Visit report: a specialist maker of machine drives that sells through dealers to builders of packaging machines. They want a right-angle servo gearmotor with a timing pulley, for belts that index forward and run back, two shifts a day; 2,500 a year.

Ratings: 10:1, 46 N m continuous and 120 N m peak at the output, 300 rpm, 400 V, 1,570 W, 115 mm motor frame. The belt is HTD 8M, 30 mm wide, and moves 272 mm per output turn. Tensioned for the peak, it pulls forward with 2.8 kN all the time; bearings must last 15,000 hours at that. Stops must repeat within 1 mm of belt travel from either direction, and 46 N m must be held with the power off. Machines are hosed down: IP65. One fitter lifts it: 25 kg at most.

What it fits, in mm, left and right as seen from the front:
- Bay: 210 across the belt, 180 high, length free.
- Two cross rails, 30 wide, 135 apart, open below behind them. M8 holes: two at the rear, 60 either side of the drive's centreline; in front, one 170 ahead and 30 left, one 160 ahead and 60 right. Belt middle 82 left; pulley axis 85 ahead of the rear holes and 71 above the rails, with 15 of take-up. A guard needs the space under the pulley.
- Dealers' brackets and guards: M8 holes 73.5 x 90, 65 from the output axis, below, above and at the end.
- Some users push the gearbox on to their own 20 mm keyed shaft, 100 long.
- Dealers swap motors without draining oil: 160 flange, 110 register, four M8 on 130, keyed shaft 19 x 40.
- Cables: M23, 6 and 17 poles; the inverter reads 5 V incremental and commutation signals.

Works cost: under 900 euros. The maker turns, mills, cuts gears, grinds, welds, cuts and bends sheet, moulds plastics and assembles; suppliers cast, forge, extrude, press, print, harden, plate and build electronics.

**Design reasoning**

**What the belt asks of the drive**

A turn moves 272 mm of an 8 mm pitch belt, so the pulley has 34 teeth and a pitch radius of 43.3 mm. At that radius 46 N m is a pull of 1.06 kN, and 120 N m is 2.8 kN. At 10:1 the motor turns at 3,000 rpm. With 92% efficiency assumed, it must give 5 N m continuously (5 x 314 rad/s = 1,570 W) and 13 N m at the peak.

**Turning the corner in a 210 by 180 mm bay**

An in-line drive is out: motor, brake and encoder take 214 mm before any gearbox. A worm gearbox turns the corner, but its axes pass each other. On 63 mm centres, a usual size for this torque, the height is 80 (flange radius) + 63 + 45.5 (pulley radius) = 188.5 mm, over the limit. At about 85% efficiency it would also need 5.4 N m from the motor, or 1,700 W, more than the rating.

Bevel and helical gears let the motor's axis meet the output axis, so the 160 mm flange sets the height. The bevel pair comes first, 15 to 30 teeth, then a helical pair, 12 to 60. In the other order the bevel pinion would carry 60 N m at the peak instead of 13.

**Four gears without ground teeth**

The helical pair has a normal module of 1.5, a 22 mm face and 56 mm centres. At the peak its teeth carry 120 / 0.0467 = 2.6 kN. All four gears are case-hardened 16MnCr5. Grinding the flanks would give quieter gears, but the cost aim speaks against it. Whether the 1 mm stopping tolerance needs it isn't worked out yet. The designed play of both pairs adds up to about 0.2 mm at the belt. The bevel pinion is slightly crowned, so its teeth bear in their middle, and a shim sets its depth.

**A 2.8 kN belt on a 20 mm bore**

Users' own 20 mm shafts call for a hollow output shaft. Ours is a separate plug-in shaft with a collar, drawn in by an M10 screw. The belt runs 82 mm from the mid-plane. The output bearings' load centres lie about 21 mm either side of it, so the nearer bearing carries 2.8 x 103 / 42 = 6.9 kN. Deep-groove bearings of the same 35 x 62 mm size, rated at about 17 kN, would carry 2.8 x 109 / 54 = 5.7 kN and last about 1,500 hours. Taper rollers 32007, rated at 43 kN, give (43 / 6.9)^(10/3) = 445 million turns, or 25,000 hours. With the gear forces the estimate is 22,000.

The plug-in shaft is toughened 42CrMo4. Where it leaves the collar's fillet, bending is 2.8 kN x 33.5 mm on 20 mm diameter, or 120 MPa, reversed every turn; the peak torque adds 76 MPa of shear. A 1.5 mm fillet eases that corner. Its 6 x 56 key carries 12 kN on 50 x 2.5 mm, or 96 MPa, where C45 yields at 340 or more. The pulley has no key that could work loose in reversing; a bought locking assembly good for 360 N m clamps it.

**A motor that comes off with four nuts**

A pinion on the motor's own shaft would be shorter, but every motor swap would open the oil space. Instead the bevel pinion runs in two taper bearings in a cast bell, with its own seal, and a backlash-free jaw coupling joins it to the motor. Both standard flanges have plain holes, so a 20 mm steel ring between them carries the threads. It also gives the coupling the length it needs. The ring stays on the motor, and its studs pass through the bell's flange.

**Building the motor round a bought stator**

A finished servomotor would put another maker's margin on the dearest item. We buy a frameless stator and rotor set, 100 mm across and 70 long, and house it in an extruded 6063 body between two cast shields drawn together by four M4 rods. The stator is shrunk in by 0.12 mm and pinned. The front bearing locates the rotor; the rear one floats against a wave washer.

The gears don't lock themselves, so a 6 N m spring-applied brake sits on the motor shaft. Through 10:1 it holds 60 N m. A board behind the rear shield reads a magnet on the shaft's end and sends incremental and commutation signals.

**Castings, bar and sheet at 2,500 a year**

Housing, end cover, bell, both shields and rear cover are die-cast A380. Sand castings need cheaper tooling but more machining on each piece, and iron is 2.6 times as heavy for the same walls, which matters for one fitter's lift. Die casting asks for draft: the gear room is one tapered core that draws through the end opening, 47 x 101 mm, through which the 94.8 mm wheel also goes in. Shafts and pulley are turned from bar. The belt flanges are stamped.

The base plate is laser-cut from 6 mm S235, which brings the axis from 65 to 71 mm above the rails. It is cut away under the pulley, and its slots give 19 mm of take-up. Bearings, seals, brake, coupling hub and spider, locking assembly, connectors and fasteners are bought.

**Keeping oil in and water out**

There is no breather for a hose to find. The 0.31 litre of air above the oil reaches about 0.28 bar at 90 °C, so the input seal is a pressure type rated for 1 bar. The output seals have dust lips. O-rings close the bell and both motor shields; flat gaskets close the two covers. The coupling space drains through a 4 mm hole and is not itself watertight; the motor's shaft seal faces it.

Power and feedback enter through two M23 receptacles on the rear face. The motor's leads pass one 18 x 6 mm window in the rear shield, through a slit grommet, and those of phases and brake loop round the hub to plugs. The rear cover can so be unplugged beside the motor; only the earth lead is unscrewed.

**Order of assembly and service**

The intermediate shaft goes in first, pressed through its bevel wheel. The bell, built on the bench, follows on its shim. Tooth contact is tried through the open end before the intermediate bores are capped. Then come helical wheel, hollow shaft, cover and oil. The motor is built separately and joined at the coupling; plate, output shaft and pulley come last. For service the pulley, the output shaft and the motor each come off without opening the gearbox.

**Check against the visit report**

- Ratio, speed and voltage: met, at exactly 10:1, 300 rpm from 3,000, and 400 V. Frame: met, 115 mm.
- 46 N m continuous and 1,570 W: not shown. 5 x 10 x 0.92 = 46 N m leaves nothing to spare, and the 92% is assumed. The losses have to be worked out; above 8%, the motor set and the 1,570 W must rise, which is for the buyer to decide. Heating is to be tested.
- 120 N m peak: output key and pulley clamp carry it on paper; gear teeth are to be tested. The motor set is listed at 5 N m only, so its maker must confirm the 13. The output shaft's fatigue margin is only about 1.5 by estimate, the price of the 20 mm bore; a full sum with torsion, notch and fretting is due before release.
- Belt drive: met, with 34 teeth and 33 mm between the flanges.
- 15,000 hours: about 22,000 estimated for the most loaded bearing, but preload must still be counted in; to be tested.
- Stops within 1 mm: to be tested. Key play and tooth errors add to the gears' 0.2 mm and must first be summed, and no sensor sits on the output.
- Holding 46 N m: met, with 60. The brake does not hold the 120 N m peak.
- IP65: to be tested.
- 25 kg: met at an estimated 20.4 kg; to be weighed.
- Bay: met, 183.5 mm wide and 160 high.
- Rails, take-up and guard space: met, with 19 mm of take-up; in the foremost 4 mm the rear screws' heads overhang the plate's edge. The round flange hangs 9 mm below the rails' tops, in the open space behind them.
- Bracket holes: met, but the lower two at the end take only thin nuts, because the feet's nuts stand close behind them; the buyer is to be asked if that suits his brackets.
- 20 mm shaft, motor faces, M23 connectors and signals: met, with a keyed bore 100 long, 160 flange, 110 register, M8 on 130, 19 x 40 shaft, 6 and 17 poles, and 5 V incremental and commutation tracks.
- 900 euros: not costed; suppliers' prices and shop hours must be added up before release. Die castings, unground teeth, the motor built in-house and the laser-cut plate serve it.

Two more weak spots are ours. Unground teeth may be noisy; if a trial run proves it, the flanks must be ground. The draw screw takes only 10 N m, because its washer spans the hollow bore, so it relies on thread-locker until a thicker washer is worked out.

design.py (build123d, millimetres) builds the pieces and their assembly, and ends with product, the parts list, where each made piece names the folder of its shop programs. Part 1 of 3:

FILE: design.py
"""Right-angle servo gearmotor, 10:1: brushless 115 mm motor, bevel-helical reducer, timing pulley and slotted plate."""

import math

from build123d import *


UP = (Align.CENTER, Align.CENTER, Align.MIN)
DOWN = (Align.CENTER, Align.CENTER, Align.MAX)
LEAD = 0.5  # lead-in chamfer of shaft ends and bores
STOCK = 0.6  # machining stock on the die castings
SEAT, OUTPUT_SEAT = 0.01, 0.02  # bearing seats are k5, and m5 under the belt's pull: this much over the bore
PRESS, BEVEL_PRESS = 0.032, 0.024  # interference, twice IT6: the helical wheel; the bevel wheel
ROTOR_PRESS = 0.045  # the rotor has no key: this interference in its H7 bore carries all the torque
SLIDE = 0.02  # play of keyed sliding fits and spigots, taken off the shaft
GASKET, GASKET_GAP = 1, 0.85  # the end cover's gasket, free and squeezed by its screws
REAR_GASKET, REAR_GASKET_GAP = 2, 1.6  # the rear cover stops on the body, so its gasket takes up two castings' tolerance
CORD, CORD_DEPTH, CORD_SLOT = 2, 1.5, 2.8  # O-rings and their grooves
KEYWAYS = {5: (5, 3, 2.3), 6: (6, 3.5, 2.8), 8: (7, 4, 3.3), 10: (8, 5, 3.3)}  # DIN 6885, by width: height, depth in shaft, depth in hub
PITCH = {3: 0.5, 4: 0.7, 6: 1, 8: 1.25, 10: 1.5}
LOCK_WASHERS = {4: (4.1, 7.6, 0.9), 8: (8.1, 14.8, 2), 10: (10.2, 18.1, 2.2)}  # DIN 127 B: bore, outside, thickness
CLEAR = {3: 3.4, 4: 4.5, 6: 6.6, 8: 9}

# Bearings and seals: bore, outside, width
OUTPUT_BEARING, FRONT_BEARING, REAR_BEARING = (35, 62, 18), (25, 52, 15), (20, 47, 14)
INPUT_BEARING, MIDDLE_BEARING = (20, 42, 15), (15, 35, 11.75)
OUTPUT_SEAL, INPUT_SEAL, MOTOR_SEAL = (35, 62, 7), (30, 42, 7), (25, 40, 7)
SHIM = 0.5  # nominal: shims are picked to set preload, the pinion's depth and backlash
DOWEL, DOWEL_GRIP = (4, 10), 0.02

# Gear housing: origin where the motor's axis crosses the output axis; x along the output, y toward the motor
AXIS_HEIGHT = 80
CENTRES = 56  # output to intermediate shaft
FOOT, FOOT_T = 65, 8  # axis to the pads' faces; their thickness
FOOT_X, FOOT_Y, FOOT_HOLE = 36.75, 45, 9
PAD_IN, PAD_OUT, PAD_NEAR, PAD_FAR, PAD_CORNER = 21.5, 45, 28.5, 61, 8.5
END_PAD_IN, END_PAD_LOW = 26.5, 35
WALL_X, BAND_Z = 27.5, 53.5  # outside of the case
RAIL_X, RAIL_Z, STEP_Z = 36, 60.5, 57.5
MOUTH_Y, MOUTH_W, MOUTH_H, MOUTH_R, ROOM_END = -59, 47, 101, 2.5, 104  # the room for the gears
RIM_Z, EAR_X = 62, 34
NECK_Y, NECK_T, NECK_W, NECK_R, CONE_Y, SWELL_Y = 111, 6, 71, 41.5, 79.5, 85  # the cone meets the top band at CONE_Y
NECK_BORE, NECK_BORE_Y, NECK_SCREW, NECK_BOSS_Y = 50, 90, 25, 91
BOSS_X, BOSS_D, MIDDLE_BOSS_X, MIDDLE_BOSS_D, NOOK = 46, 74, 44, 45, (35.7, 10.5)
LOBE_R, LOBE_D, LOBE_TAP = 38.5, 12, 13  # M6 holes for a side flange
PLUG_Y, PLUG_Z, PLUG_D, PLUG_PITCH, PLUG_RING = -42, 58, 14, 1.5, 1.5
BEARING_X, OUTPUT_BEARING_X = 22, 18  # inner faces of the intermediate and output bearings, each pair face to face
MIDDLE_BACK, OUTPUT_BACK = BEARING_X + MIDDLE_BEARING[2], OUTPUT_BEARING_X + OUTPUT_BEARING[2]
MIDDLE_CLIP, OUTPUT_CLIP = (37, 1.6, 1.5), (65, 2.15, 2)  # DIN 472: groove diameter, its width, the ring's thickness
MIDDLE_STOP, OUTPUT_STOP = MIDDLE_BACK + SHIM + MIDDLE_CLIP[2], OUTPUT_BACK + SHIM + OUTPUT_CLIP[2]  # the grooves' outer walls, on which the rings bear
NUT_SEAT_X, NUT_SEAT_W, NUT_SEAT_CUTTER = 28.5, 16, 8  # flats under the pads
COVER_W, COVER_H, COVER_EAR_W, COVER_EAR_H = 51.5, 124, 67, 68
COVER_T = FOOT + MOUTH_Y - GASKET_GAP
COVER_SCREW_Z = 55
COVER_SCREWS = [(x * 20, z * COVER_SCREW_Z) for x in (-1, 1) for z in (-1, 1)] + [(-28, 0), (28, 0)]
COVER_TAP, NECK_TAP = 12, 15
LABEL, LABEL_Y = (25, 44, 0.2), 5

# Input bell: z = 0 on its joint face, which a shim parts from the housing's neck
BELL_Y = NECK_Y + SHIM
BELL_L, BELL_FLANGE_T, FLANGE_D = 56, 12, 160
FLANGE_PCD, REGISTER, REGISTER_H = 130, 110, 3.5  # IEC 71 B5
BELL_TOP_W, BELL_WALL, BELL_FLOOR, RIB_R = 77, 4, 6.5, 53
NOSE_L, NOSE_GROOVE, TUBE_L = 20.5, -6, 22
NOSE_D = NECK_BORE - 0.04  # the pressed-in cups swell the nose, which must still slide into the neck
CUP_SHOULDER, CUP_SEAT = 37, INPUT_BEARING[1] - 0.04  # the seats are P7
DRAIN_D, DRAIN_X, DRAIN_Z = 4, 10, 38  # in the underside: what weeps past the input seal runs out here
RING_T, RING_BORE = 20, 70  # adapter ring
STUD_L, STUD_GRIP, STUD_THREAD = 25, 10, 22  # DIN 939 M8: free length, screwed-in end, thread for the nut
FLANGE_BOLT = FLANGE_PCD / 2 * math.cos(math.radians(45))

# Spiral bevel pair: z = 0 at the cones' apex
BEVEL_M, BEVEL_TEETH, BEVEL_FACE, SPIRAL, PRESSURE = 2, (15, 30), 10, 35, 20
BEVEL_ADDENDUM, BEVEL_DEDENDUM, BEVEL_PLAY = 0.8, 0.95, 0.05  # in modules; play on each gear
BEVEL_CONE = BEVEL_M * math.hypot(*BEVEL_TEETH) / 2
BEVEL_CROWNING = 0.02  # the pinion's gaps are wider by this share at toe and heel, so that the teeth bear in their middle
PINION_NOSE, PINION_BACK, PINION_SHOULDER, SHANK_D, SHANK_L, SHANK_KEY, SHANK_TAP = 21.5, 32, 25, 17, 14.5, (5, 12), 13
CROWN_FRONT, CROWN_DISH, CROWN_BACK, CROWN_HUB, CROWN_BORE, CROWN_KEY = 7, 13, 19.5, 26, 16, (5, 12)

# Helical pair
HELICAL_M, HELICAL_TEETH, HELICAL_SHIFT, HELICAL_PLAY = 1.5, (12, 60), 0.5, 0.08
HELICAL_ADDENDUM = (0.85, 1)  # in modules: the pinion's tips are cut back to a land of half a module, which keeps a tough core under the case
HELIX = math.degrees(math.acos(HELICAL_M * sum(HELICAL_TEETH) / 2 / CENTRES))
WHEEL_FROM, WHEEL_TO, WHEEL_HUB, WHEEL_HUB_END, WHEEL_BORE, WHEEL_KEY = -17, 5, 50, 9, 36, (10, 22)
PINION_SHAFT_END = 33

# The pinion's bearings stand back to back on its own shank; the spacer between their cones is ground to set the preload
SPACER = (20.1, 25, 5)
CUP_FRONT = CENTRES + PINION_BACK + INPUT_BEARING[2] - BELL_Y
CUP_REAR = CUP_FRONT + SPACER[2]

# Input shaft, the driven half of a size 24 jaw coupling: z = 0 against the rear cone
INPUT_Y = BELL_Y + CUP_REAR + INPUT_BEARING[2]
SLEEVE_L, SLEEVE_KEYWAY, CHIP_ROOM, INPUT_WEB, INPUT_RECESS = 16, 12.5, 2.5, 3.5, 22
SLEEVE_DEPTH = SLEEVE_KEYWAY + CHIP_ROOM
BOLT_SEAT_Y = INPUT_Y + SLEEVE_DEPTH + INPUT_WEB  # the pinion's bolt passes the web on a bonded seal, which keeps the oil in
BONDED_SEALS, BONDED_T = {4: (4.5, 5.4, 7), 6: (6.7, 8, 10)}, 1  # by thread: the lip's bore, the steel ring's bore and outside
COUPLING_D, COUPLING_L, JAWS, JAW_BORE, JAW_L, JAW_GAP = 55, 18, 4, 34, 16, 2
SPIDER_BORE, SPIDER_LEG, SPIDER_SQUEEZE = 27, 8, 0.2
COUPLING_SLIT, COUPLING_SCREW = 2, (-18, -8, COUPLING_L / 2)  # the motor's hub: its slit, and the seat of the screw across it

# Output: z = 0 in the housing's mid-plane
HOLLOW_END, HOLLOW_BORE, HOLLOW_SHOULDER = 50, 20, 42
COLLAR_D, COLLAR_END, COLLAR_EDGE = 26, -63, 0.3
COLLAR_FILLET, PULLEY_FILLET, FILLET_ROOM = 1.5, 1, 0.15  # at the collar's two faces; the bores' mouths clear them
OUTPUT_END, OUTPUT_KEY, OUTPUT_KEY_Z, OUTPUT_TAP = 46, (6, 56), -8, 20

# Pulley, HTD 8M for a 30 mm belt: z = 0 against the shaft's collar
PULLEY_TEETH, BELT_PITCH, PITCH_LINE = 34, 8, 0.686
PULLEY_D = PULLEY_TEETH * BELT_PITCH / math.pi - 2 * PITCH_LINE
GROOVE_DEPTH, GROOVE_R, TIP_R = 3.5, 2.6, 0.8
TEETH_FROM, TEETH_TO, PULLEY_L, PULLEY_HUB = 2.5, 35.5, 40.5, 60
CLAMP_BORE, CLAMP_D, CLAMP_L, CLAMP_RING, CLAMP_FLANGE, CLAMP_SCREW_R = 22, 47, 28, 17, 6, 18  # self-centring locking assembly 22 x 47
PULLEY_WEB, PULLEY_BORE = 6, CLAMP_BORE + 0.1
GUIDE_D, GUIDE_SEAT, GUIDE_PLAY, GUIDE_T, GUIDE_FLARE = 91, 72, 0.1, 1.5, 12
STAKE_W, STAKE_DEPTH, STAKE_LIP = 1.5, 0.4, 1

# Base plate
PLATE_T, PLATE_X, PLATE_FRONT, PLATE_REAR, NOTCH_Y = 6, 75, -101, 97, 54
SLOT_W, SLOT_X, SLOT_NEAR_X, REAR_SLOT, FRONT_SLOT, CLOSED_SLOT = 9, 60, -30, 75.5, -75.5, (-85.5, -45.5)

# Motor: z = 0 on its flange
MOTOR_Y = BELL_Y + BELL_L + RING_T
FRAME, FRAME_R, SHIELD_T, BODY_L, CAP_L = 115, 11, 12, 153, 49
BODY_END = SHIELD_T + BODY_L
FIN_GROOVES = [(15.5, 19, 6.5), (21, 24, 8), (26, 29, 9), (31, 34, 9)]  # from, to, depth
CHANNEL, CHANNEL_AT, CHANNEL_R = 45, 46.8, 5.2
RELIEF_FLOOR, RELIEF_W, RELIEF_L, RELIEF_R = 58.2, 16, 28, 3
STATOR_D, STATOR_BORE, STACK, STACK_Z, AIR_GAP, SLOTS, POLES, COIL_END = 100, 58, 70, 47, 0.6, 12, 8, 10
STATOR_PIN_Z, STATOR_GROOVE = STACK_Z + STACK / 2, (4.2, 3)  # a dowel through the underside into the stack's groove
RAW_BORE, STATOR_STOP, SPIGOT_L, SPIGOT_BORE, SPIGOT_GROOVE = 96, 97, 7, 91, 2
TIE_R, TIE_TAP, TIE_GRIP, TIE_L, TIE_WAY = 54.5, 8.5, 7, 171, 5.3  # M4 rods, whose ways leave 0.65 all round for the extrusion's tolerance
TIE = TIE_R * math.cos(math.radians(45))
FRONT_BEARING_Z, KEEPER_D, KEEPER_BORE, KEEPER_T, KEEPER_R, KEEPER_TAP = 11, 78, 45, 3, 33, 9
SHIELD_WEB, SHIELD_CORE = 6.5, [(55, 21), (55, 38.5), (42.5, 38.5)]
HUB_END = FRONT_BEARING_Z + FRONT_BEARING[2]
SHAFT_D, SHAFT_L, SHAFT_KEY, SHAFT_KEY_Z, SHAFT_SHOULDER = 19, 40, (6, 32), -20, -2  # IEC shaft end; the coupling stops on its shoulder
SHAFT_COLLAR, ROTOR_BORE, ROTOR_Z, ROTOR_L, SHAFT_END, SHAFT_TAP = 32, 28, 45, 74, 183, 12
SHAFT_CLIP = (23.9, 1.3, 1.2)  # DIN 471: groove diameter, its width, the ring's thickness
BRAKE_D, BRAKE_L, BRAKE_HUB_Z, BRAKE_HUB_L, BRAKE_KEY, BRAKE_SCREW_R = 76, 32, 135, 20, (8, 18), 33
BRAKE_BORE, BRAKE_PILOT, BRAKE_FLATS, BRAKE_CORNERS = 42, 2, 36, 39  # its pilot enters the rear bearing's seat; the disc slides on a hexagon hub

# Rear shield and cover: z = 0 on the body's rear end
BACK_W, BACK_T, BACK_R, BACK_HUB_D, BACK_HUB_L, BACK_HOLE = 108, 6, 7.5, 55, 22, 30
REAR_BEARING_Z, WAVE_H = 3, 2.2  # the wave washer is 3.9 high when free, and presses with 90 N
REAR_FLOOR = REAR_BEARING_Z + REAR_BEARING[2] + WAVE_H + SHIM
BOARD_D, BOARD_T, BOARD_Z, BOARD_SCREW_R, BOARD_TAP = 70, 1.6, 26.5, 31, 8
WINDOW, LEAD_R, LEAD_PITCH, SENSOR_ANGLE = (18, 6), 41.5, 2.8, -70  # one window passes the plugs and leads of phases U, V, W, brake and thermistor
EARTH_R, EARTH_ANGLE = 42, -155
CAP_ROOM, CAP_WALL, CAP_SCREW, CAP_COLUMN, CAP_SEAT = 103, 3.5, 48, 8, 12
SOCKET_AT, SOCKET_HOLE, SOCKET_PITCH, SOCKET_FLANGE, SOCKET_PAD, SOCKET_TAP = (22, 32), 20, 22.6, 3, 9.5, 6  # M23 flange receptacles
CARRIER_AF, CARRIER_H, CARRIER_STUD, MAGNET = 13, 6, 9, (8, 3)
HEADER_AT, HEADER_L, HEADER_PLUG, HEADER_H = (-17, -8), 8.5, 5, 5  # the board socket: middle of its pins, reach of its shroud and of its plug, height
SENSOR_SOCKET_AT = (2 * LEAD_PITCH, -21)
INLINE_Y, INLINE_L, INLINE_PLUG, INLINE_PITCH, INLINE_EAR = -11, 16, 8, 4, 3  # in-line sockets on the cover's floor
PHASE_SOCKET, BRAKE_SOCKET = (17, 3, -12), (32, 2, 10)  # x, ways, and where the ear's screw lies from x


def polar(r, angle):
    return r * math.cos(math.radians(angle)), r * math.sin(math.radians(angle))


def square(half):
    return [(x * half, y * half) for x, y in ((1, 1), (-1, 1), (-1, -1), (1, -1))]


FOOT_BOLTS = [(x * FOOT_X, y * FOOT_Y) for x in (-1, 1) for y in (-1, 1)]
KEEPER_SCREWS = [polar(KEEPER_R, 90 + 120 * k) for k in range(3)]
BRAKE_SCREWS = [polar(BRAKE_SCREW_R, 30 + 120 * k) for k in range(3)]
BOARD_SCREWS = [polar(BOARD_SCREW_R, 90 + 120 * k) for k in range(3)]
BOARD_HOLES = [(x, -y) for x, y in BOARD_SCREWS]  # the board faces the magnet, so its y points up
SOCKETS = [(side * SOCKET_AT[0], SOCKET_AT[1]) for side in (1, -1)]
SOCKET_SCREWS = [(x + u, y + v) for x, y in SOCKETS for u, v in square(SOCKET_PITCH / 2)]
INLINE_SCREWS = [(x + ear, INLINE_Y) for x, _, ear in (PHASE_SOCKET, BRAKE_SOCKET)]
CLAMP_SCREWS = [polar(CLAMP_SCREW_R, 72 * k) for k in range(5)]
BRAKE_PIN_AT, WINDOW_AT = (BRAKE_SCREW_R, 0), (0, -LEAD_R)
LEAD_WAYS = [(k * LEAD_PITCH, -LEAD_R) for k in range(-2, 3)]
EARTH_AT = polar(EARTH_R, EARTH_ANGLE)
LOBES = [polar(LOBE_R, 45 + 90 * k) for k in range(4)]
FLANGE_HOLES = [polar(FLANGE_PCD / 2, 45 * k) for k in range(8)]


# Sketch helpers


def outline(points, plane=Plane.XY, radius=0):
    """A closed outline on a plane, with its corners rounded to radius."""
    if sum(a[0] * b[1] - b[0] * a[1] for a, b in zip(points, points[1:] + points[:1])) < 0:
        points = points[::-1]
    with BuildSketch(plane) as sketch:
        Polygon(*points, align=None)
        if radius:
            fillet(sketch.vertices(), radius)
    return sketch.sketch


def rounded(width, height, radius, plane=Plane.XY, at=(0, 0)):
    with BuildSketch(plane) as sketch:
        with Locations(at):
            RectangleRounded(width, height, radius)
    return sketch.sketch


def oval(size, z, at=(0, 0), grow=0):
    with BuildSketch(Plane.XY.offset(z)) as sketch:
        with Locations(at):
            SlotOverall(size[0] + 2 * grow, size[1] + 2 * grow)
    return sketch.sketch


def stepped(start, steps, lead=LEAD):
    """Radius and z along a shaft of (diameter, end) steps, with a chamfer on each outside corner."""
    points = []
    for k, (d, end) in enumerate(steps):
        before, after = (steps[j][0] if 0 <= j < len(steps) else 0 for j in (k - 1, k + 1))
        first, last = (min(lead, (d - other) / 2) for other in (before, after))
        points += [(d / 2 - first, start), (d / 2, start + first)] if first > 0 else [(d / 2, start)]
        points += [(d / 2, end - last), (d / 2 - last, end)] if last > 0 else [(d / 2, end)]
        start = end
    return [p for p, q in zip(points, points[1:] + [None]) if q is None or math.dist(p, q) > 1e-6]


def bore_line(d, start, end, lead=LEAD):
    """Radius and z along a bore with a lead-in at both ends."""
    return [(d / 2 + lead, start), (d / 2, start + lead), (d / 2, end - lead), (d / 2 + lead, end)]


def half_section(outside, inside=None):
    """The section to revolve about z, between two lines that both run toward +z."""
    return outline(outside + (inside or [(0, outside[0][1]), (0, outside[-1][1])])[::-1], Plane.XZ)


def mouth(d, z, depth, way=1, lead=LEAD):
    """The section of a flat-bottomed bore with a lead-in, which enters at z and runs toward way."""
    return outline([(0, z), (d / 2 + lead, z), (d / 2, z + way * lead), (d / 2, z + way * depth), (0, z + way * depth)], Plane.XZ)


def band(inner, outer, start, end):
    """The section of a plain ring or groove, by its diameters."""
    return outline([(inner / 2, start), (outer / 2, start), (outer / 2, end), (inner / 2, end)], Plane.XZ)


def keyseat(d, key, z, side=1):
    """The floor of a DIN 6885 keyseat in a shaft of diameter d, on its +x or -x side."""
    with BuildSketch(Plane((side * (d / 2 - KEYWAYS[key[0]][1]), 0, z), x_dir=(0, 0, 1), z_dir=(side, 0, 0))) as sketch:
        SlotOverall(key[1], key[0])
    return sketch.sketch


def keyway(d, width, z):
    """The section of a DIN 6885 keyway on the +x side of a bore."""
    top = d / 2 + KEYWAYS[width][2]
    return outline([(0, -width / 2), (top, -width / 2), (top, width / 2), (0, width / 2)], Plane.XY.offset(z))


def drill_depth(d, depth):
    """Depth of the full-size core hole under a thread of that depth."""
    return depth + 2 * PITCH[d]


def tapped(d, depth):
    """A blind tapped hole from z = 0 downward, with its core hole and the drill's point."""
    core, full = (d - PITCH[d]) / 2, drill_depth(d, depth)
    with BuildPart() as hole:
        revolve(outline([(0, 0), (d / 2, 0), (d / 2, -depth), (core, -depth), (core, -full), (0, -full - core * math.tan(math.radians(20)))], Plane.XZ), Axis.Z)
    return hole.part


def level_edges(builder, z):
    """The edges of a builder's part that lie at that z."""
    return [edge for edge in builder.edges() if all(abs(edge.position_at(t).Z - z) < 0.01 for t in (0, 0.5, 1))]


def across(y):
    """The plane square to the motor's axis at y; its sketches are in x and z, and its normal is -y."""
    return Plane.XZ.offset(-y)


# Gear housing


def gear_room():
    """The room for the gears: a drafted core that draws out through the end."""
    narrow = 2 * (ROOM_END - MOUTH_Y) * math.tan(math.radians(0.8))
    with BuildPart() as room:
        loft([rounded(MOUTH_W, MOUTH_H, MOUTH_R, across(MOUTH_Y)), rounded(MOUTH_W - narrow, MOUTH_H - narrow, MOUTH_R, across(ROOM_END))], ruled=True)
        revolve(outline([(0, MOUTH_Y), (cone_radius(MOUTH_Y), MOUTH_Y), (cone_radius(ROOM_END) - 5, ROOM_END), (0, ROOM_END)]), Axis.Y, mode=Mode.INTERSECT)
        with Locations(*[Plane((x, ROOM_END + 1, z), z_dir=(0, -1, 0)) for x, z in square(NECK_SCREW)]):  # bosses round the bell's screws
            Cone(5.9, 5.4, ROOM_END + 1 - NECK_BOSS_Y, align=UP, mode=Mode.SUBTRACT)
    return room.part


def cone_radius(y):
    return NECK_R + (BAND_Z - NECK_R) * (NECK_Y - y) / (NECK_Y - CONE_Y)


def neck_core():
    with BuildPart() as core:
        revolve(outline([(0, NECK_BORE_Y + STOCK), (NECK_BORE / 2 - 1.1, NECK_BORE_Y + STOCK), (NECK_BORE / 2 - 0.45, NECK_Y + 3), (0, NECK_Y + 3)]), Axis.Y)
    return core.part


def rail_section(y, x, top, step):
    """The corner of the case: a step beside the top band, and the rail that ties the pads."""
    return outline([(PAD_IN - 0.7, top - 9), (WALL_X, top - 9), (WALL_X, top - 5.5), (x, top - 3.5), (x - 0.3, top), (WALL_X - 0.2, top), (WALL_X - 1, step), (PAD_IN, step)], across(y))


def rail_edge(y):
    """Height of the rail's outer edge where it slopes down to the neck."""
    return RAIL_Z - 3.5 + (NECK_W / 2 - 0.2 - RAIL_Z) * (y - PAD_FAR + 1) / (NECK_Y - NECK_T - PAD_FAR + 2)


def housing_pads(stock):
    """One front and one rear pad, and the end pad that hangs from the front one."""
    under, cut = FOOT - FOOT_T - 0.7, PAD_OUT - PAD_CORNER
    rear = [(PAD_IN, PAD_NEAR), (cut, PAD_NEAR), (PAD_OUT, PAD_NEAR + PAD_CORNER), (PAD_OUT, PAD_FAR - PAD_CORNER), (cut, PAD_FAR), (PAD_IN, PAD_FAR)]
    front = [(PAD_IN, -PAD_NEAR), (cut, -PAD_NEAR), (PAD_OUT, -PAD_NEAR - PAD_CORNER), (PAD_OUT, MOUTH_Y - 5), (PAD_IN, MOUTH_Y - 5)]
    with BuildPart() as end:
        with BuildSketch(across(MOUTH_Y)) as face:
            with Locations((END_PAD_IN, END_PAD_LOW)):
                Rectangle(PAD_OUT - END_PAD_IN, FOOT + STOCK - END_PAD_LOW, align=Align.MIN)
            fillet(face.vertices().group_by(Axis.Y)[0].sort_by(Axis.X)[-1], 7)
        extrude(face.sketch, FOOT + MOUTH_Y + stock, taper=2)
        extrude(face.sketch, -3)
        split(bisect_by=Plane((PAD_OUT, MOUTH_Y + 1, 0), z_dir=(-0.03, -1, 0)))  # draft on its back
        extrude(outline([(PAD_OUT + 1, under + 1), (PAD_OUT + 1, FOOT + 1), (PAD_IN, FOOT + 1), (PAD_IN, under + 1)], across(MOUTH_Y)), -3, mode=Mode.SUBTRACT)
        extrude(outline([(-FOOT - 1, FOOT - 4), (-FOOT + 4, FOOT + 1), (-FOOT - 1, FOOT + 1)], Plane.YZ), PAD_OUT, mode=Mode.SUBTRACT)  # the broken top edge
        split(bisect_by=Plane.XY.offset(FOOT + stock), keep=Keep.BOTTOM)
    with BuildPart() as pads:
        for points in (rear, front):
            extrude(outline(points, Plane.XY.offset(under), 2.5), FOOT + stock - under, taper=1.5)
        split(bisect_by=across(MOUTH_Y), keep=Keep.BOTTOM)
        extrude(outline([(WALL_X, under), (PAD_OUT + 1, under), (PAD_OUT + 1, under + 0.5)], across(PAD_FAR + 1)), 2 * FOOT, mode=Mode.SUBTRACT)  # draft underneath
        add(end.part)
    return pads.part


def side_bosses(stock):
    """The bosses of the output and intermediate bearings, each blended into a patch of the side wall."""
    bosses = []
    for y, d, x, lobes in ((0, BOSS_D, BOSS_X + stock, LOBES), (CENTRES, MIDDLE_BOSS_D, MIDDLE_BOSS_X, [])):
        wall, high = Plane.YZ.offset(WALL_X - 1), x - WALL_X + 1
        with BuildPart() as boss:
            for at, size in [((y, 0), d)] + [(at, LOBE_D) for at in lobes]:
                with Locations(wall * Pos(at) * Rot(0, 0, 180 + math.degrees(math.atan2(at[1], at[0])))):
                    Cone(size / 2, size / 2 - high * math.tan(math.radians(1.2)), high, align=UP)
            if lobes:
                fillet([edge for edge in boss.edges() if edge.length < 1.1 * high and edge.bounding_box().size.X > 1 and abs(edge.center().Z) > 1], 3)
            extrude(rounded(d + 6, d + 6, 1, wall, (y, 0)), 1)
            fillet(boss.faces().filter_by(Plane.YZ).sort_by(Axis.X)[1].inner_wires()[0].edges(), 1.5)
        bosses.append(boss.part)
    return bosses


def top_boss(width, length, radius, at, top):
    """A drafted boss, blended into a patch of the top band."""
    under = Plane.XY.offset(BAND_Z - 1)
    with BuildPart() as boss:
        extrude(rounded(width, length, radius, under, at), top - BAND_Z + 1, taper=4)
        extrude(rounded(width + 2.6, length + 2.6, 1, under, at), 1)
        fillet(boss.faces().filter_by(Plane.XY).sort_by(Axis.Z)[1].inner_wires()[0].edges(), 1.2)
    return boss.part


def housing_casting(stock=0):
    """The housing as it leaves the die, with that stock on its flat machined faces."""
    flange_y = NECK_Y - NECK_T
    with BuildPart() as casting:
        with Locations((0, MOUTH_Y, 0)):
            Box(WALL_X, NECK_Y - MOUTH_Y, BAND_Z, align=Align.MIN)
        revolve(outline([(0, MOUTH_Y), (cone_radius(MOUTH_Y), MOUTH_Y), (NECK_R, NECK_Y), (0, NECK_Y)]), Axis.Y, mode=Mode.INTERSECT)
        # steps and rails along the corners, which slope down to the neck
        extrude(outline([(PAD_IN - 0.7, BAND_Z - 2), (WALL_X, BAND_Z - 2), (WALL_X, STEP_Z), (PAD_IN, STEP_Z)], across(PAD_FAR - 1)), PAD_FAR - 1 - MOUTH_Y)
        extrude(rail_section(PAD_NEAR + 1, RAIL_X, RAIL_Z, STEP_Z), 2 * PAD_NEAR + 2)
        loft([rail_section(PAD_FAR - 1, RAIL_X, RAIL_Z, STEP_Z), rail_section(flange_y + 1, RAIL_X - 3.5, NECK_W / 2 - 0.2, NECK_W / 2 - 0.7)], ruled=True)
        add(housing_pads(stock))
        # the rim round the end opening, with bosses for the cover's screws
        extrude(outline([(MOUTH_Y, BAND_Z - 1), (MOUTH_Y + 4.5, BAND_Z - 1), (MOUTH_Y + 4, RIM_Z), (MOUTH_Y, RIM_Z)], Plane.YZ), END_PAD_IN)
        add(top_boss(11, 24, 4.5, (20.5, -50), COVER_SCREW_Z + 4))
        extrude(outline([(0, MOUTH_Y), (EAR_X, MOUTH_Y), (EAR_X, MOUTH_Y + 4.5), (WALL_X, MOUTH_Y + 5), (0, MOUTH_Y + 5)]), END_PAD_LOW + 0.5)
        extrude(rounded(21, 11, 3, Plane.YZ.offset(WALL_X - 1), (-52.5, 0)), EAR_X - WALL_X, taper=3)
        add(top_boss(24.5, 36, 12, (0, PLUG_Y - 6), PLUG_Z))  # oil plug's boss
        with Locations((0, MOUTH_Y, 0)):  # the cover's seat
            Box(2 * END_PAD_IN, 10, FOOT, align=(Align.CENTER, Align.MAX, Align.MIN), mode=Mode.SUBTRACT)
            Box(2 * PAD_OUT, 10, 2 * END_PAD_LOW, align=(Align.CENTER, Align.MAX, Align.CENTER), mode=Mode.SUBTRACT)
        for boss in side_bosses(stock):
            add(boss)
        with Locations(*[Plane((WALL_X, NOOK[0], side * NOOK[1]), z_dir=(1, 0, 0)) for side in (1, -1)]):  # the nooks between them are rounded
            Cone(2.2, 2.9, BOSS_X - WALL_X + 1, align=UP, mode=Mode.SUBTRACT)
        # the neck: its square flange, the swelling round its bore and the bosses for the bell's screws
        with BuildSketch(across(NECK_Y)) as neck:
            Polygon((0, 0), (NECK_W / 2, 0), (NECK_W / 2 - 0.6, NECK_W / 2), (0, NECK_W / 2), align=None)
            fillet(neck.vertices().group_by(Axis.Y)[-1].sort_by(Axis.X)[-1], 4)
        extrude(amount=NECK_T)
        loft([rounded(NECK_W - 2, NECK_W - 2, 4, across(flange_y)), rounded(2 * WALL_X - 2, 2 * WALL_X - 2, 4, across(flange_y - 1))], ruled=True)
        revolve(outline([(0, SWELL_Y), (WALL_X - 1, SWELL_Y), (WALL_X + 2, SWELL_Y + 4), (WALL_X + 2, flange_y), (0, flange_y)]), Axis.Y)
        extrude(outline([(NECK_BOSS_Y - 1, NECK_SCREW - 6), (NECK_Y - 1, NECK_SCREW - 6), (NECK_Y - 1, NECK_SCREW + 7), (NECK_BOSS_Y - 1, NECK_SCREW + 7)], Plane.YZ.offset(WALL_X - 1)), 5, taper=3)
        if stock:  # on the neck's face and the cover's seat
            extrude(casting.faces().filter_by(Plane.XZ).sort_by(Axis.Y)[-1], 2 * stock)
            split(bisect_by=Plane((0, NECK_Y + 1.6 * stock, 0), z_dir=(0, -1, -0.015)))
            extrude(cover_outline(across(MOUTH_Y)), stock)
        Box(FOOT, 4 * NECK_Y, 2 * FOOT, align=(Align.MIN, Align.CENTER, Align.MIN), mode=Mode.INTERSECT)
        mirror(about=Plane.YZ)
        mirror(about=Plane.XY)
        add(gear_room(), mode=Mode.SUBTRACT)
        extrude(rounded(MOUTH_W, MOUTH_H, MOUTH_R, across(MOUTH_Y)), 1, mode=Mode.SUBTRACT)
        add(neck_core(), mode=Mode.SUBTRACT)
        for side in (1, -1):  # cored bearing bores
            for y, d in ((0, OUTPUT_BEARING[1]), (CENTRES, MIDDLE_BEARING[1])):
                with Locations(Plane((side * (BOSS_X + 1), y, 0), z_dir=(-side, 0, 0))):
                    Cone(d / 2 - 0.3, d / 2 - 0.95, BOSS_X - PAD_IN + 3, align=UP, mode=Mode.SUBTRACT)
        if stock:  # the M6 holes are cored, and so is the oil plug's
            with Locations(*[Plane((side * (BOSS_X + stock), y, z), z_dir=(side, 0, 0)) for side in (1, -1) for y, z in LOBES],
                           *[Plane((x, NECK_Y + 1.5 * stock, z), z_dir=(0, 1, 0)) for x, z in square(NECK_SCREW)]):
                Cone(1.8, 2.35, 15, align=DOWN, mode=Mode.SUBTRACT)
            with Locations((0, PLUG_Y, PLUG_Z + stock)):
                Cone(10.5, 10.3, stock, align=DOWN)
                Cone(5.2, 5.8, 9, align=DOWN, mode=Mode.SUBTRACT)
    return casting.part


def make_gear_housing():
    lobe_hole, cover_hole, neck_hole = tapped(6, LOBE_TAP), tapped(4, COVER_TAP), tapped(6, NECK_TAP)
    with BuildPart() as housing:
        add(housing_casting())
        for side in (1, -1):
            for y, d, x, stop, clip in ((0, OUTPUT_BEARING[1], BOSS_X, OUTPUT_STOP, OUTPUT_CLIP), (CENTRES, MIDDLE_BEARING[1], MIDDLE_BOSS_X, MIDDLE_STOP, MIDDLE_CLIP)):
                plane = Plane((0, y, 0), z_dir=(side, 0, 0))
                revolve(plane * mouth(d, x, x, -1), Axis(plane.origin, plane.z_dir), mode=Mode.SUBTRACT)
                with Locations(plane.offset(stop)):
                    Cylinder(clip[0] / 2, clip[1], align=DOWN, mode=Mode.SUBTRACT)
            with Locations(*[Plane((side * BOSS_X, y, z), z_dir=(side, 0, 0)) for y, z in LOBES]):
                add(lobe_hole, mode=Mode.SUBTRACT)
            with BuildSketch(Plane.YZ.offset(side * NUT_SEAT_X)):  # flats for the nuts
                with GridLocations(2 * FOOT_Y, 2 * (FOOT - FOOT_T) - NUT_SEAT_CUTTER, 2, 2):
                    SlotOverall(NUT_SEAT_W + NUT_SEAT_CUTTER - 2, NUT_SEAT_CUTTER)
            extrude(amount=side * (PAD_OUT - NUT_SEAT_X), mode=Mode.SUBTRACT)
            with Locations(*[Plane((x, y, side * FOOT), z_dir=(0, 0, side)) for x, y in FOOT_BOLTS], *[Plane((x, -FOOT, side * FOOT_Y), z_dir=(0, -1, 0)) for x in (-FOOT_X, FOOT_X)]):
                Cylinder(FOOT_HOLE / 2, FOOT_T + 1.5, align=DOWN, mode=Mode.SUBTRACT)
        neck = Plane((0, NECK_Y, 0), z_dir=(0, 1, 0))
        revolve(neck * mouth(NECK_BORE, 0, NECK_Y - NECK_BORE_Y, -1, 1), Axis.Y, mode=Mode.SUBTRACT)
        with Locations(*[Plane((x, NECK_Y, z), z_dir=(0, 1, 0)) for x, z in square(NECK_SCREW)]):
            add(neck_hole, mode=Mode.SUBTRACT)
        with Locations(*[Plane((x, MOUTH_Y, z), z_dir=(0, -1, 0)) for x, z in COVER_SCREWS]):
            add(cover_hole, mode=Mode.SUBTRACT)
        with Locations((0, PLUG_Y, PLUG_Z)):
            Cylinder(PLUG_D / 2, 12, align=DOWN, mode=Mode.SUBTRACT)
    return housing.part


def cover_outline(plane=Plane.XY):
    with BuildSketch(plane) as sketch:
        Rectangle(COVER_W, COVER_H)
        Rectangle(COVER_EAR_W, COVER_EAR_H)
        fillet([v for v in sketch.vertices() if abs(v.Y) > COVER_EAR_H / 2 + 1 or abs(v.X) > COVER_W / 2 + 1], 2.5)
    return sketch.sketch


def make_end_cover():
    with BuildPart() as cover:
        extrude(cover_outline(Plane.XY.offset(COVER_T)), -COVER_T, taper=3)
        chamfer(cover.faces().sort_by(Axis.Z)[0].edges(), 0.6)
        extrude(rounded(MOUTH_W - 0.6, MOUTH_H - 0.6, MOUTH_R, Plane.XY.offset(COVER_T)), 3, taper=5)  # pilot lip
        extrude(rounded(MOUTH_W - 6, MOUTH_H - 6, 2.5, Plane.XY.offset(COVER_T + 3)), -5, taper=5, mode=Mode.SUBTRACT)
        fillet(level_edges(cover, COVER_T - 2), 1.5)
        with Locations(*[Plane((x, y, 0), z_dir=(0, 0, -1)) for x, y in COVER_SCREWS]):
            CounterSinkHole(CLEAR[4] / 2, 4.5, COVER_T, 90)
    return cover.part


def make_cover_gasket():
    with BuildPart() as gasket:
        extrude(cover_outline(), GASKET)
        extrude(rounded(MOUTH_W - 0.4, MOUTH_H - 0.4, MOUTH_R), GASKET, mode=Mode.SUBTRACT)
        with Locations(*COVER_SCREWS):
            Hole(CLEAR[4] / 2)
    return gasket.part


# Input bell and adapter ring


def bell_casting():
    back, top = BELL_L - BELL_FLANGE_T, BELL_L + STOCK
    cup, nose, rim = INPUT_BEARING[1] / 2 - STOCK, NECK_BORE / 2 + STOCK, FLANGE_D / 2 + STOCK
    with BuildPart() as bell:
        loft([rounded(NECK_W, NECK_W, 11, Plane.XY.offset(-STOCK)), rounded(BELL_TOP_W, BELL_TOP_W, 14, Plane.XY.offset(back))], ruled=True)
        revolve(half_section([(rim - 0.2, back), (rim + 0.1, top)]), Axis.Z)
        fillet(bell.faces().filter_by(Plane.XY).filter_by_position(Axis.Z, back - 0.1, back + 0.1)[0].inner_wires()[0].edges(), 3)
        for angle in range(0, 360, 90):  # ribs
            low, high = (Plane.XY.offset(z).rotated((0, 0, angle)) for z in (3, back + 0.5))
            loft([rounded(8, 4.4, 2, low, (NECK_W / 2 - 4.2, 0)), rounded(RIB_R - 30, 6, 2, high, (RIB_R / 2 + 15, 0))], ruled=True)
            fillet(bell.edges(Select.NEW), 1.5)
        revolve(half_section([(nose - 0.1, -NOSE_L - STOCK), (nose + 0.25, 0)]), Axis.Z)
        # hollow toward the motor, round the bearing tube
        inner, outer = NECK_W + 1 - 2 * BELL_WALL, BELL_TOP_W + 1 - 2 * BELL_WALL
        loft([rounded(inner, inner, 7.5, Plane.XY.offset(BELL_FLOOR)), rounded(outer, outer, 10.5, Plane.XY.offset(back + 6))], ruled=True, mode=Mode.SUBTRACT)
        fillet(level_edges(bell, BELL_FLOOR), 2)
        revolve(half_section([(REGISTER / 2 - 0.9, back + 6), (REGISTER / 2 - 0.5, top)]), Axis.Z, mode=Mode.SUBTRACT)
        revolve(half_section([(nose + 0.3, BELL_FLOOR - 1), (nose - 0.7, TUBE_L + STOCK)]), Axis.Z)
        shoulder = CUP_SHOULDER / 2 - STOCK
        revolve(half_section([(cup + 0.1, -NOSE_L - STOCK), (cup - 0.4, CUP_FRONT - STOCK), (shoulder - 0.4, CUP_FRONT - STOCK), (shoulder, CUP_REAR + STOCK), (cup - 0.6, CUP_REAR + STOCK), (cup + 0.1, TUBE_L + STOCK)]), Axis.Z, mode=Mode.SUBTRACT)
        with BuildSketch(Plane.XY.offset(top)) as pockets:  # the flange is cored between its bosses
            Circle(FLANGE_D / 2 - 3)
            Circle(REGISTER / 2 + 4, mode=Mode.SUBTRACT)
            with PolarLocations(FLANGE_PCD / 2, 8):
                Polygon((-10, -7.5), (2.5, -7.5), (8, -2), (14, -2), (14, 2), (8, 2), (2.5, 7.5), (-10, 7.5), align=None, mode=Mode.SUBTRACT)
            fillet(pockets.vertices(), 1.5)
        extrude(amount=back + 5.5 - top, taper=4, mode=Mode.SUBTRACT)
        fillet(level_edges(bell, back + 5.5), 0.8)
        with Locations(*[(x, y, back) for x, y in FLANGE_HOLES]):
            Cone(3.7, 4.2, top - back, align=UP, mode=Mode.SUBTRACT)
    return bell.part


def make_input_bell():
    with BuildPart() as bell:
        add(bell_casting())
        revolve(half_section(stepped(-NOSE_L, [(NOSE_D, 0)], 1)[:2] + [(NOSE_D / 2, 0), (FLANGE_D / 2, 0), (FLANGE_D / 2, BELL_L - LEAD), (FLANGE_D / 2 - LEAD, BELL_L)]), Axis.Z, mode=Mode.INTERSECT)
        revolve(band(NECK_BORE - 2 * CORD_DEPTH, NECK_BORE, NOSE_GROOVE, NOSE_GROOVE + CORD_SLOT), Axis.Z, mode=Mode.SUBTRACT)
        revolve(mouth(REGISTER, BELL_L, REGISTER_H + 1, -1), Axis.Z, mode=Mode.SUBTRACT)
        revolve(band(0, NECK_BORE + 3, TUBE_L, TUBE_L + 1), Axis.Z, mode=Mode.SUBTRACT)
        revolve(mouth(CUP_SEAT, TUBE_L, TUBE_L - CUP_REAR, -1), Axis.Z, mode=Mode.SUBTRACT)
        revolve(mouth(CUP_SEAT, -NOSE_L, NOSE_L + CUP_FRONT), Axis.Z, mode=Mode.SUBTRACT)
        Hole(CUP_SHOULDER / 2)
        with Locations(*FLANGE_HOLES):
            Hole(CLEAR[8] / 2)
        with Locations(*square(NECK_SCREW)):
            Hole(CLEAR[6] / 2)
        with Locations(Plane((DRAIN_X, BELL_TOP_W / 2, DRAIN_Z), z_dir=(0, 1, 0))):
            Hole(DRAIN_D / 2, 2 * BELL_WALL)
    return bell.part


def make_pinion_shim():
    """It lies under the bell, so that four screws free it and the bearings keep their setting."""
    with BuildPart() as shim:
        with BuildSketch():
            RectangleRounded(NECK_W - 1, NECK_W - 1, 10.5)
            Circle(NECK_BORE / 2 + 0.2, mode=Mode.SUBTRACT)
            with Locations(*square(NECK_SCREW)):
                Circle(CLEAR[6] / 2, mode=Mode.SUBTRACT)
        extrude(amount=SHIM)
    return shim.part


RING_STEPS = [(REGISTER - SLIDE, 0), (FLANGE_D, RING_T)]


def make_adapter_ring():
    with BuildPart() as ring:
        revolve(half_section(stepped(-REGISTER_H, RING_STEPS), bore_line(RING_BORE, -REGISTER_H, RING_T)), Axis.Z)
        revolve(mouth(REGISTER, RING_T, REGISTER_H + 0.5, -1), Axis.Z, mode=Mode.SUBTRACT)  # the motor's register
        with Locations(*square(FLANGE_BOLT)):
            Hole(4)  # M8: the motor's screws from one side, the studs from the other
    return ring.part


# Gears


def involute(angle):
    return math.tan(angle) - angle


def helical_diameter(k, modules=0):
    """Diameter of the pinion (0) or wheel (1), so many modules above the middle of its shifted teeth."""
    return HELICAL_M * (HELICAL_TEETH[k] / math.cos(math.radians(HELIX)) + 2 * (HELICAL_SHIFT * (1 - 2 * k) + modules))


def helical_teeth(k, start, end):
    """The toothed body of the right-handed pinion (0) or the left-handed wheel (1); a tooth points to +x at start."""
    teeth, shift, helix = HELICAL_TEETH[k], HELICAL_SHIFT * (1 - 2 * k), math.radians(HELIX)
    pressure = math.atan(math.tan(math.radians(PRESSURE)) / math.cos(helix))
    pitch, root, tip = HELICAL_M * teeth / math.cos(helix) / 2, helical_diameter(k, -1.25) / 2, helical_diameter(k, HELICAL_ADDENDUM[k]) / 2
    base = pitch * math.cos(pressure)
    half = (math.pi / 2 + 2 * shift * math.tan(math.radians(PRESSURE))) / teeth - HELICAL_PLAY / 2 / pitch + involute(pressure)
    low = max(base, root + 0.3 * HELICAL_M)
    flank = [(r, math.degrees(half - involute(math.acos(base / r)))) for r in (low + (tip - low) * (j / 5) ** 1.5 for j in range(6))]
    step = 360 / teeth
    with BuildSketch(Plane.XY.offset(start)) as section:
        with BuildLine():
            for a in (step * j for j in range(teeth)):
                Spline(*[polar(r, a - w) for r, w in flank])
                ThreePointArc(polar(tip, a - flank[-1][1]), polar(tip, a), polar(tip, a + flank[-1][1]))
                Spline(*[polar(r, a + w) for r, w in flank[::-1]])
                ThreePointArc(polar(low, a + flank[0][1]), polar(root, a + step / 2), polar(low, a + step - flank[0][1]))
        make_face()
    return Solid.extrude_linear_with_rotation(section.sketch.face(), (0, 0, start), (0, 0, end - start), helical_twist(k, end - start))


def helical_twist(k, length):
    return (1 - 2 * k) * math.degrees(2 * length * math.sin(math.radians(HELIX)) / (HELICAL_M * HELICAL_TEETH[k]))


PINION_SHAFT_STEPS = [(MIDDLE_BEARING[0] + SEAT, -BEARING_X), (helical_diameter(0, HELICAL_ADDENDUM[0]), CROWN_FRONT), (CROWN_BORE + BEVEL_PRESS, BEARING_X - 0.2), (MIDDLE_BEARING[0] + SEAT, PINION_SHAFT_END)]
CROWN_KEY_Z = (CROWN_FRONT + BEARING_X) / 2


def make_pinion_shaft():
    with BuildPart() as shaft:
        add(helical_teeth(0, -BEARING_X, CROWN_FRONT))
        revolve(half_section(stepped(-PINION_SHAFT_END, [PINION_SHAFT_STEPS[0], (CROWN_BORE, CROWN_FRONT), *PINION_SHAFT_STEPS[2:]])), Axis.Z)
        extrude(keyseat(CROWN_BORE, CROWN_KEY, CROWN_KEY_Z), CROWN_BORE, mode=Mode.SUBTRACT)
    return shaft.part


def make_helical_wheel():
    with BuildPart() as wheel:
        add(helical_teeth(1, WHEEL_FROM, WHEEL_TO))
        revolve(half_section(stepped(-OUTPUT_BEARING_X, [(WHEEL_HUB, WHEEL_HUB_END)])), Axis.Z)
        revolve(half_section(bore_line(WHEEL_BORE, -OUTPUT_BEARING_X, WHEEL_HUB_END)), Axis.Z, mode=Mode.SUBTRACT)
        extrude(keyway(WHEEL_BORE, WHEEL_KEY[0], -OUTPUT_BEARING_X), OUTPUT_BEARING_X + WHEEL_HUB_END, mode=Mode.SUBTRACT)
    return wheel.part


def pitch_cone(k):
    """Half angle of the bevel pinion's (0) or the bevel wheel's (1) pitch cone."""
    return math.atan2(BEVEL_TEETH[k], BEVEL_TEETH[1 - k])


def on_cone(k, distance, height):
    """Radius and z of a point at that distance from the apex, and that many modules above the pitch cone."""
    cone, height = pitch_cone(k), height * BEVEL_M * distance / BEVEL_CONE
    return distance * math.sin(cone) + height * math.cos(cone), distance * math.cos(cone) - height * math.sin(cone)


def gap_profile(k):
    """One side of a tooth gap from its root to above the tip: angles from the gear's axis and from the gap's middle. The flank is a spherical involute."""
    cone, teeth = pitch_cone(k), BEVEL_TEETH[k]
    base = math.asin(math.sin(cone) * math.cos(math.atan(math.tan(math.radians(PRESSURE)) / math.cos(math.radians(SPIRAL)))))

    def rolled(angle):
        arc = math.acos(math.cos(angle) / math.cos(base))
        return arc / math.sin(base) - math.atan(math.tan(arc) / math.sin(base))

    root, low, top = (cone + math.atan(h * BEVEL_M / BEVEL_CONE) for h in (-BEVEL_DEDENDUM, -0.7, BEVEL_ADDENDUM + 0.1))
    flank = [(a, (math.pi / 2 + BEVEL_PLAY) / teeth + rolled(a) - rolled(cone)) for a in (low + (top - low) * (j / 5) ** 1.3 for j in range(6))]
    return [(low + (root - low) * math.cos(t), flank[0][1] * math.sin(t) / math.sin(1.25)) for t in (0, 0.6)] + flank


def gap_point(k, distance, angle, turn):
    """A point of the gap at that distance from the apex; the gap winds round the cone at a constant spiral angle."""
    middle = BEVEL_CONE - BEVEL_FACE / 2
    if k == 0:
        turn *= 1 + BEVEL_CROWNING * (2 * (distance - middle) / BEVEL_FACE) ** 2
    turn += (2 * k - 1) * math.tan(math.radians(SPIRAL)) * math.log(distance / middle) / math.sin(pitch_cone(k))
    return Vector(math.sin(angle) * math.cos(turn), math.sin(angle) * math.sin(turn), math.cos(angle)) * distance


def tooth_gap(k):
    """One gap between spiral teeth, lofted through flat sections that stand square to the pitch cone."""
    side, sections = gap_profile(k), []
    for j in range(7):
        distance = BEVEL_CONE - BEVEL_FACE - 3.5 + (BEVEL_FACE + 4.5) * j / 6
        normal = gap_point(k, distance, pitch_cone(k), 0).normalized()

        def flat(angle, turn):
            reach = distance
            for _ in range(6):
                reach = distance / gap_point(k, reach, angle, turn).normalized().dot(normal)
            point = gap_point(k, reach, angle, turn)
            return point * (distance / point.dot(normal))

        left, right = ([flat(a, way * w) for a, w in side] for way in (-1, 1))
        above = flat(side[-1][0] + 0.02, 0)
        sections.append(Wire([Edge.make_spline(left[:1:-1]), Edge.make_spline(left[2::-1] + right[1:3]), Edge.make_spline(right[2:]), Edge.make_three_point_arc(right[-1], above, left[-1])]))
    return Solid.make_loft(sections)


def bevel_rim(k, back):
    """Toe, heel and back cone of a bevel blank whose back lies at that z."""
    toe, heel = on_cone(k, BEVEL_CONE - BEVEL_FACE, BEVEL_ADDENDUM), on_cone(k, BEVEL_CONE, BEVEL_ADDENDUM)
    if k == 0:
        toe = (toe[0] * PINION_NOSE / toe[1], PINION_NOSE)
    return [toe, heel, (heel[0] - (back - heel[1]) / math.tan(pitch_cone(k)), back)]

def pinion_head():
    """The pinion's blank from its toe to the shoulder for the front cone."""
    (toe, heel, _), r = bevel_rim(0, PINION_BACK), PINION_SHOULDER / 2
    return [toe, heel, (r, heel[1] + (heel[0] - r) * math.tan(pitch_cone(0))), (r, PINION_BACK)]


SHANK_Z = INPUT_Y - CENTRES
PINION_END, SHANK_KEY_Z = SHANK_Z + SHANK_L, SHANK_Z + 1 + SHANK_KEY[1] / 2
PINION_STEPS = [(INPUT_BEARING[0] + SEAT, SHANK_Z - 0.3), (SHANK_D - SLIDE, PINION_END)]  # the seat ends short, so that the input shaft clamps both cones


def make_bevel_pinion():
    gap, end_hole = tooth_gap(0), tapped(6, SHANK_TAP)
    with BuildPart() as pinion:
        revolve(half_section(pinion_head() + [(PINION_STEPS[0][0] / 2, PINION_BACK)] + stepped(PINION_BACK, PINION_STEPS)[2:]), Axis.Z)
        with PolarLocations(0, BEVEL_TEETH[0]):
            add(gap, mode=Mode.SUBTRACT)
        extrude(keyseat(SHANK_D, SHANK_KEY, SHANK_KEY_Z), SHANK_D, mode=Mode.SUBTRACT)
        with Locations((0, 0, PINION_END)):
            add(end_hole, mode=Mode.SUBTRACT)
    return pinion.part


def make_bearing_spacer():
    with BuildPart() as spacer:
        revolve(band(SPACER[0], SPACER[1], 0, SPACER[2]), Axis.Z)
    return spacer.part


def make_bevel_wheel():
    gap, rim = tooth_gap(1), bevel_rim(1, CROWN_BACK)
    hub = CROWN_HUB / 2
    with BuildPart() as wheel:
        revolve(half_section([(hub, CROWN_FRONT), (hub, CROWN_DISH), (rim[0][0], CROWN_DISH), *rim, (hub, CROWN_BACK), (hub, BEARING_X)], bore_line(CROWN_BORE, CROWN_FRONT, BEARING_X)), Axis.Z)
        with PolarLocations(0, BEVEL_TEETH[1]):
            add(gap, mode=Mode.SUBTRACT)
        extrude(keyway(CROWN_BORE, CROWN_KEY[0], CROWN_FRONT), BEARING_X, mode=Mode.SUBTRACT)
    return wheel.part


# Shafts and pulley

COUPLING_Y = MOTOR_Y + SHAFT_SHOULDER - COUPLING_L  # the root of the motor's jaws
INPUT_L = COUPLING_Y - JAW_GAP - INPUT_Y
JAW_Z = INPUT_L - JAW_L
INPUT_STEPS = [(INPUT_SEAL[0], SLEEVE_L), (COUPLING_D, INPUT_L)]
SLEEVE_RELIEF = (SHANK_D + 2 * KEYWAYS[SHANK_KEY[0]][2] + 0.8, SLEEVE_KEYWAY, SLEEVE_DEPTH)  # room for the broach's chips
LEG_ANGLE = 90 / JAWS  # from a jaw to the spider's leg beside it


def jaw_gaps(z, turn=0):
    """What lies between the jaws of one coupling half: the spider's legs and the other half's jaws. A jaw points to turn."""
    with BuildSketch(Plane.XY.offset(z)) as gaps:
        Circle(JAW_BORE / 2)
        with PolarLocations(0, JAWS, LEG_ANGLE, 180):
            Rectangle(COUPLING_D + 2, SPIDER_LEG)
        with PolarLocations(0, JAWS, turn + 2 * LEG_ANGLE):
            Rectangle(COUPLING_D / 2 + 1, 2 * SPIDER_LEG, align=(Align.MIN, Align.CENTER))
    return gaps.sketch


def make_input_shaft():
    with BuildPart() as shaft:
        revolve(half_section(stepped(0, INPUT_STEPS, 0.8)), Axis.Z)
        revolve(mouth(SHANK_D, 0, SLEEVE_DEPTH), Axis.Z, mode=Mode.SUBTRACT)
        revolve(band(0, *SLEEVE_RELIEF), Axis.Z, mode=Mode.SUBTRACT)
        extrude(keyway(SHANK_D, SHANK_KEY[0], 0), SLEEVE_KEYWAY, mode=Mode.SUBTRACT)
        extrude(jaw_gaps(JAW_Z), JAW_L, mode=Mode.SUBTRACT)
        revolve(mouth(INPUT_RECESS, JAW_Z, JAW_Z - SLEEVE_DEPTH - INPUT_WEB, -1), Axis.Z, mode=Mode.SUBTRACT)
        Hole(CLEAR[6] / 2)
    return shaft.part


HOLLOW_STEPS = [(OUTPUT_BEARING[0] + OUTPUT_SEAT, 0.2 - OUTPUT_BEARING_X), (WHEEL_BORE + PRESS, WHEEL_HUB_END), (HOLLOW_SHOULDER, OUTPUT_BEARING_X), (OUTPUT_BEARING[0] + OUTPUT_SEAT, HOLLOW_END)]
WHEEL_KEY_Z = (WHEEL_HUB_END - OUTPUT_BEARING_X) / 2


def make_hollow_shaft():
    with BuildPart() as shaft:
        revolve(half_section(stepped(-HOLLOW_END, HOLLOW_STEPS, 0.8), bore_line(HOLLOW_BORE, -HOLLOW_END, HOLLOW_END)), Axis.Z)
        revolve(mouth(HOLLOW_BORE, -HOLLOW_END, HOLLOW_END, 1, COLLAR_FILLET + FILLET_ROOM), Axis.Z, mode=Mode.SUBTRACT)
        extrude(keyway(HOLLOW_BORE, OUTPUT_KEY[0], -HOLLOW_END), 2 * HOLLOW_END, mode=Mode.SUBTRACT)
        extrude(keyseat(WHEEL_BORE, WHEEL_KEY, WHEEL_KEY_Z, -1), WHEEL_BORE, mode=Mode.SUBTRACT)
    return shaft.part


OUTPUT_START = COLLAR_END - PULLEY_WEB - CLAMP_L
OUTPUT_STEPS = [(CLAMP_BORE - SLIDE, COLLAR_END), (COLLAR_D, -HOLLOW_END), (HOLLOW_BORE - SLIDE, OUTPUT_END)]


def make_output_shaft():
    draw_hole = tapped(10, OUTPUT_TAP)
    with BuildPart() as shaft:
        revolve(half_section(stepped(OUTPUT_START, OUTPUT_STEPS, COLLAR_EDGE)), Axis.Z)
        for z, radius in ((COLLAR_END, PULLEY_FILLET), (-HOLLOW_END, COLLAR_FILLET)):
            fillet(ShapeList(level_edges(shaft, z)).filter_by(GeomType.CIRCLE).sort_by(SortBy.RADIUS)[0], radius)
        extrude(keyseat(HOLLOW_BORE, OUTPUT_KEY, OUTPUT_KEY_Z), HOLLOW_BORE, mode=Mode.SUBTRACT)
        with Locations((0, 0, OUTPUT_END)):
            add(draw_hole, mode=Mode.SUBTRACT)
    return shaft.part


GROOVE_AT = PULLEY_D / 2 - GROOVE_DEPTH + GROOVE_R
PULLEY_FACE = TEETH_TO + TEETH_FROM


def pulley_blank():
    """The pulley before its two rims are staked over the flanges."""
    with BuildPart() as pulley:
        with BuildSketch(Plane.XY.offset(TEETH_FROM)) as teeth:
            Circle(PULLEY_D / 2)
            with PolarLocations(GROOVE_AT, PULLEY_TEETH):
                Circle(GROOVE_R, mode=Mode.SUBTRACT)
            fillet([v for v in teeth.vertices() if abs(math.hypot(v.X, v.Y) - PULLEY_D / 2) < 0.01], TIP_R)
        extrude(amount=TEETH_TO - TEETH_FROM)
        Cylinder(GUIDE_SEAT / 2, PULLEY_FACE, align=UP)
        revolve(half_section(stepped(TEETH_TO, [(PULLEY_HUB, PULLEY_L)])), Axis.Z)
        revolve(mouth(PULLEY_BORE, 0, PULLEY_L, 1, PULLEY_FILLET + FILLET_ROOM), Axis.Z, mode=Mode.SUBTRACT)
        revolve(mouth(CLAMP_D, PULLEY_L, PULLEY_L - PULLEY_WEB, -1), Axis.Z, mode=Mode.SUBTRACT)
    return pulley.part


def make_pulley():
    with BuildPart() as pulley:
        add(pulley_blank())
        for face, way in ((0, 1), (PULLEY_FACE, -1)):  # staked rims
            revolve(band(GUIDE_SEAT - 2 * STAKE_W, GUIDE_SEAT, face, face + way * STAKE_DEPTH), Axis.Z, mode=Mode.SUBTRACT)
            revolve(band(GUIDE_SEAT - 1, GUIDE_SEAT + 2 * STAKE_LIP, face + way * STAKE_DEPTH, face + way * (TEETH_FROM - GUIDE_T)), Axis.Z)
    return pulley.part


def flange_section(inner, outer):
    """The dished flange between two radii: z = 0 lies against the teeth."""
    knee, flare = PULLEY_D / 2 - 2, math.radians(GUIDE_FLARE)
    rise = (outer - knee) * math.tan(flare)
    with BuildSketch(Plane.XZ) as section:
        Polygon((inner, 0), (knee, 0), (outer, rise), (outer, rise + GUIDE_T / math.cos(flare)), (knee - GUIDE_T * math.tan(flare / 2), GUIDE_T), (inner, GUIDE_T), align=None)
        for z, radius in ((0, 6 + GUIDE_T), (GUIDE_T, 6)):
            fillet([v for v in section.vertices() if abs(v.X - knee) < 0.2 and abs(v.Y - z) < 0.01], radius)
    return section.sketch


def make_pulley_flange():
    with BuildPart() as flange:
        revolve(flange_section((GUIDE_SEAT + GUIDE_PLAY) / 2, GUIDE_D / 2), Axis.Z)
    return flange.part


def make_base_plate():
    corners = [(PLATE_X, PLATE_FRONT), (PLATE_X, PLATE_REAR), (-PLATE_X, PLATE_REAR), (-PLATE_X, NOTCH_Y), (-PAD_OUT, NOTCH_Y), (-PAD_OUT, PLATE_FRONT)]
    with BuildPart() as plate:
        with BuildSketch() as flat:
            Polygon(*corners, align=None)
            for x, start, end in ((SLOT_X, REAR_SLOT, PLATE_REAR), (-SLOT_X, REAR_SLOT, PLATE_REAR), (SLOT_NEAR_X, PLATE_FRONT, FRONT_SLOT), (SLOT_X, *CLOSED_SLOT)):
                with Locations((x, (start + end) / 2)):
                    SlotCenterToCenter(end - start, SLOT_W, 90, mode=Mode.SUBTRACT)
            fillet([v for v in flat.vertices() if min(abs(v.Y - y) for y in (PLATE_FRONT, PLATE_REAR, NOTCH_Y)) < 0.01], 3)
            with Locations(*FOOT_BOLTS):
                Circle(FOOT_HOLE / 2, mode=Mode.SUBTRACT)
        extrude(amount=PLATE_T)
    return plate.part


# Motor


def front_shield_casting():
    low, high = -STOCK, SHIELD_T + STOCK
    seal, seat, web = MOTOR_SEAL[1] / 2 - STOCK, FRONT_BEARING[1] / 2 - STOCK, SHIELD_WEB
    register, spigot = REGISTER / 2 + STOCK, STATOR_D / 2 + STOCK
    with BuildPart() as shield:
        extrude(rounded(FRAME, FRAME, FRAME_R - 1, Plane.XY.offset(low)), high - low, taper=1.3)
        # spigots, hub and the recess between them
        revolve(half_section([(register - 0.1, low - REGISTER_H), (register + 0.1, low), (spigot + 0.1, high), (spigot - 0.1, high + SPIGOT_L)]), Axis.Z)
        revolve(outline([(seal + 4.5, low - REGISTER_H), (register - 3, low - REGISTER_H), (register - 3.6, web), (seal + 5.5, web)], Plane.XZ), Axis.Z, mode=Mode.SUBTRACT)
        with Locations(*[(x, y, low) for x, y in square(TIE)]):
            Cone(4, 4.5, web - low, align=UP)  # bosses for the tie rods
        revolve(band(0, REGISTER - 20, low - REGISTER_H, low), Axis.Z, mode=Mode.SUBTRACT)
        revolve(half_section([(SPIGOT_BORE / 2 - 0.5, SHIELD_T - 1), (SPIGOT_BORE / 2, high + SPIGOT_L)]), Axis.Z, mode=Mode.SUBTRACT)
        with BuildSketch(Plane.XY.offset(SHIELD_T - 1)):
            Circle(seat + 5.5)
            with Locations(*KEEPER_SCREWS):
                Circle(5)
        extrude(amount=HUB_END + STOCK - SHIELD_T + 1, taper=1.5)
        revolve(half_section([(seal - 0.4, low), (seal, FRONT_BEARING_Z + STOCK), (seat - 0.4, FRONT_BEARING_Z + STOCK), (seat + 0.1, HUB_END + STOCK)]), Axis.Z, mode=Mode.SUBTRACT)
        with Locations(*[(x, y, low) for x, y in square(FLANGE_BOLT)]):
            Cone(3.7, 4.2, high - low, align=UP, mode=Mode.SUBTRACT)
        for angle in range(0, 360, 90):  # the corners are cored
            for side in (1, -1):
                extrude(outline([(x, side * y) for x, y in SHIELD_CORE], Plane.XY.offset(low).rotated((0, 0, angle)), 1.6), web - low - 1, taper=4, mode=Mode.SUBTRACT)
        with Locations(*[(x, y, high) for x, y in square(TIE)]):
            Cone(1.25, 1.5, TIE_GRIP, align=DOWN, mode=Mode.SUBTRACT)
    return shield.part
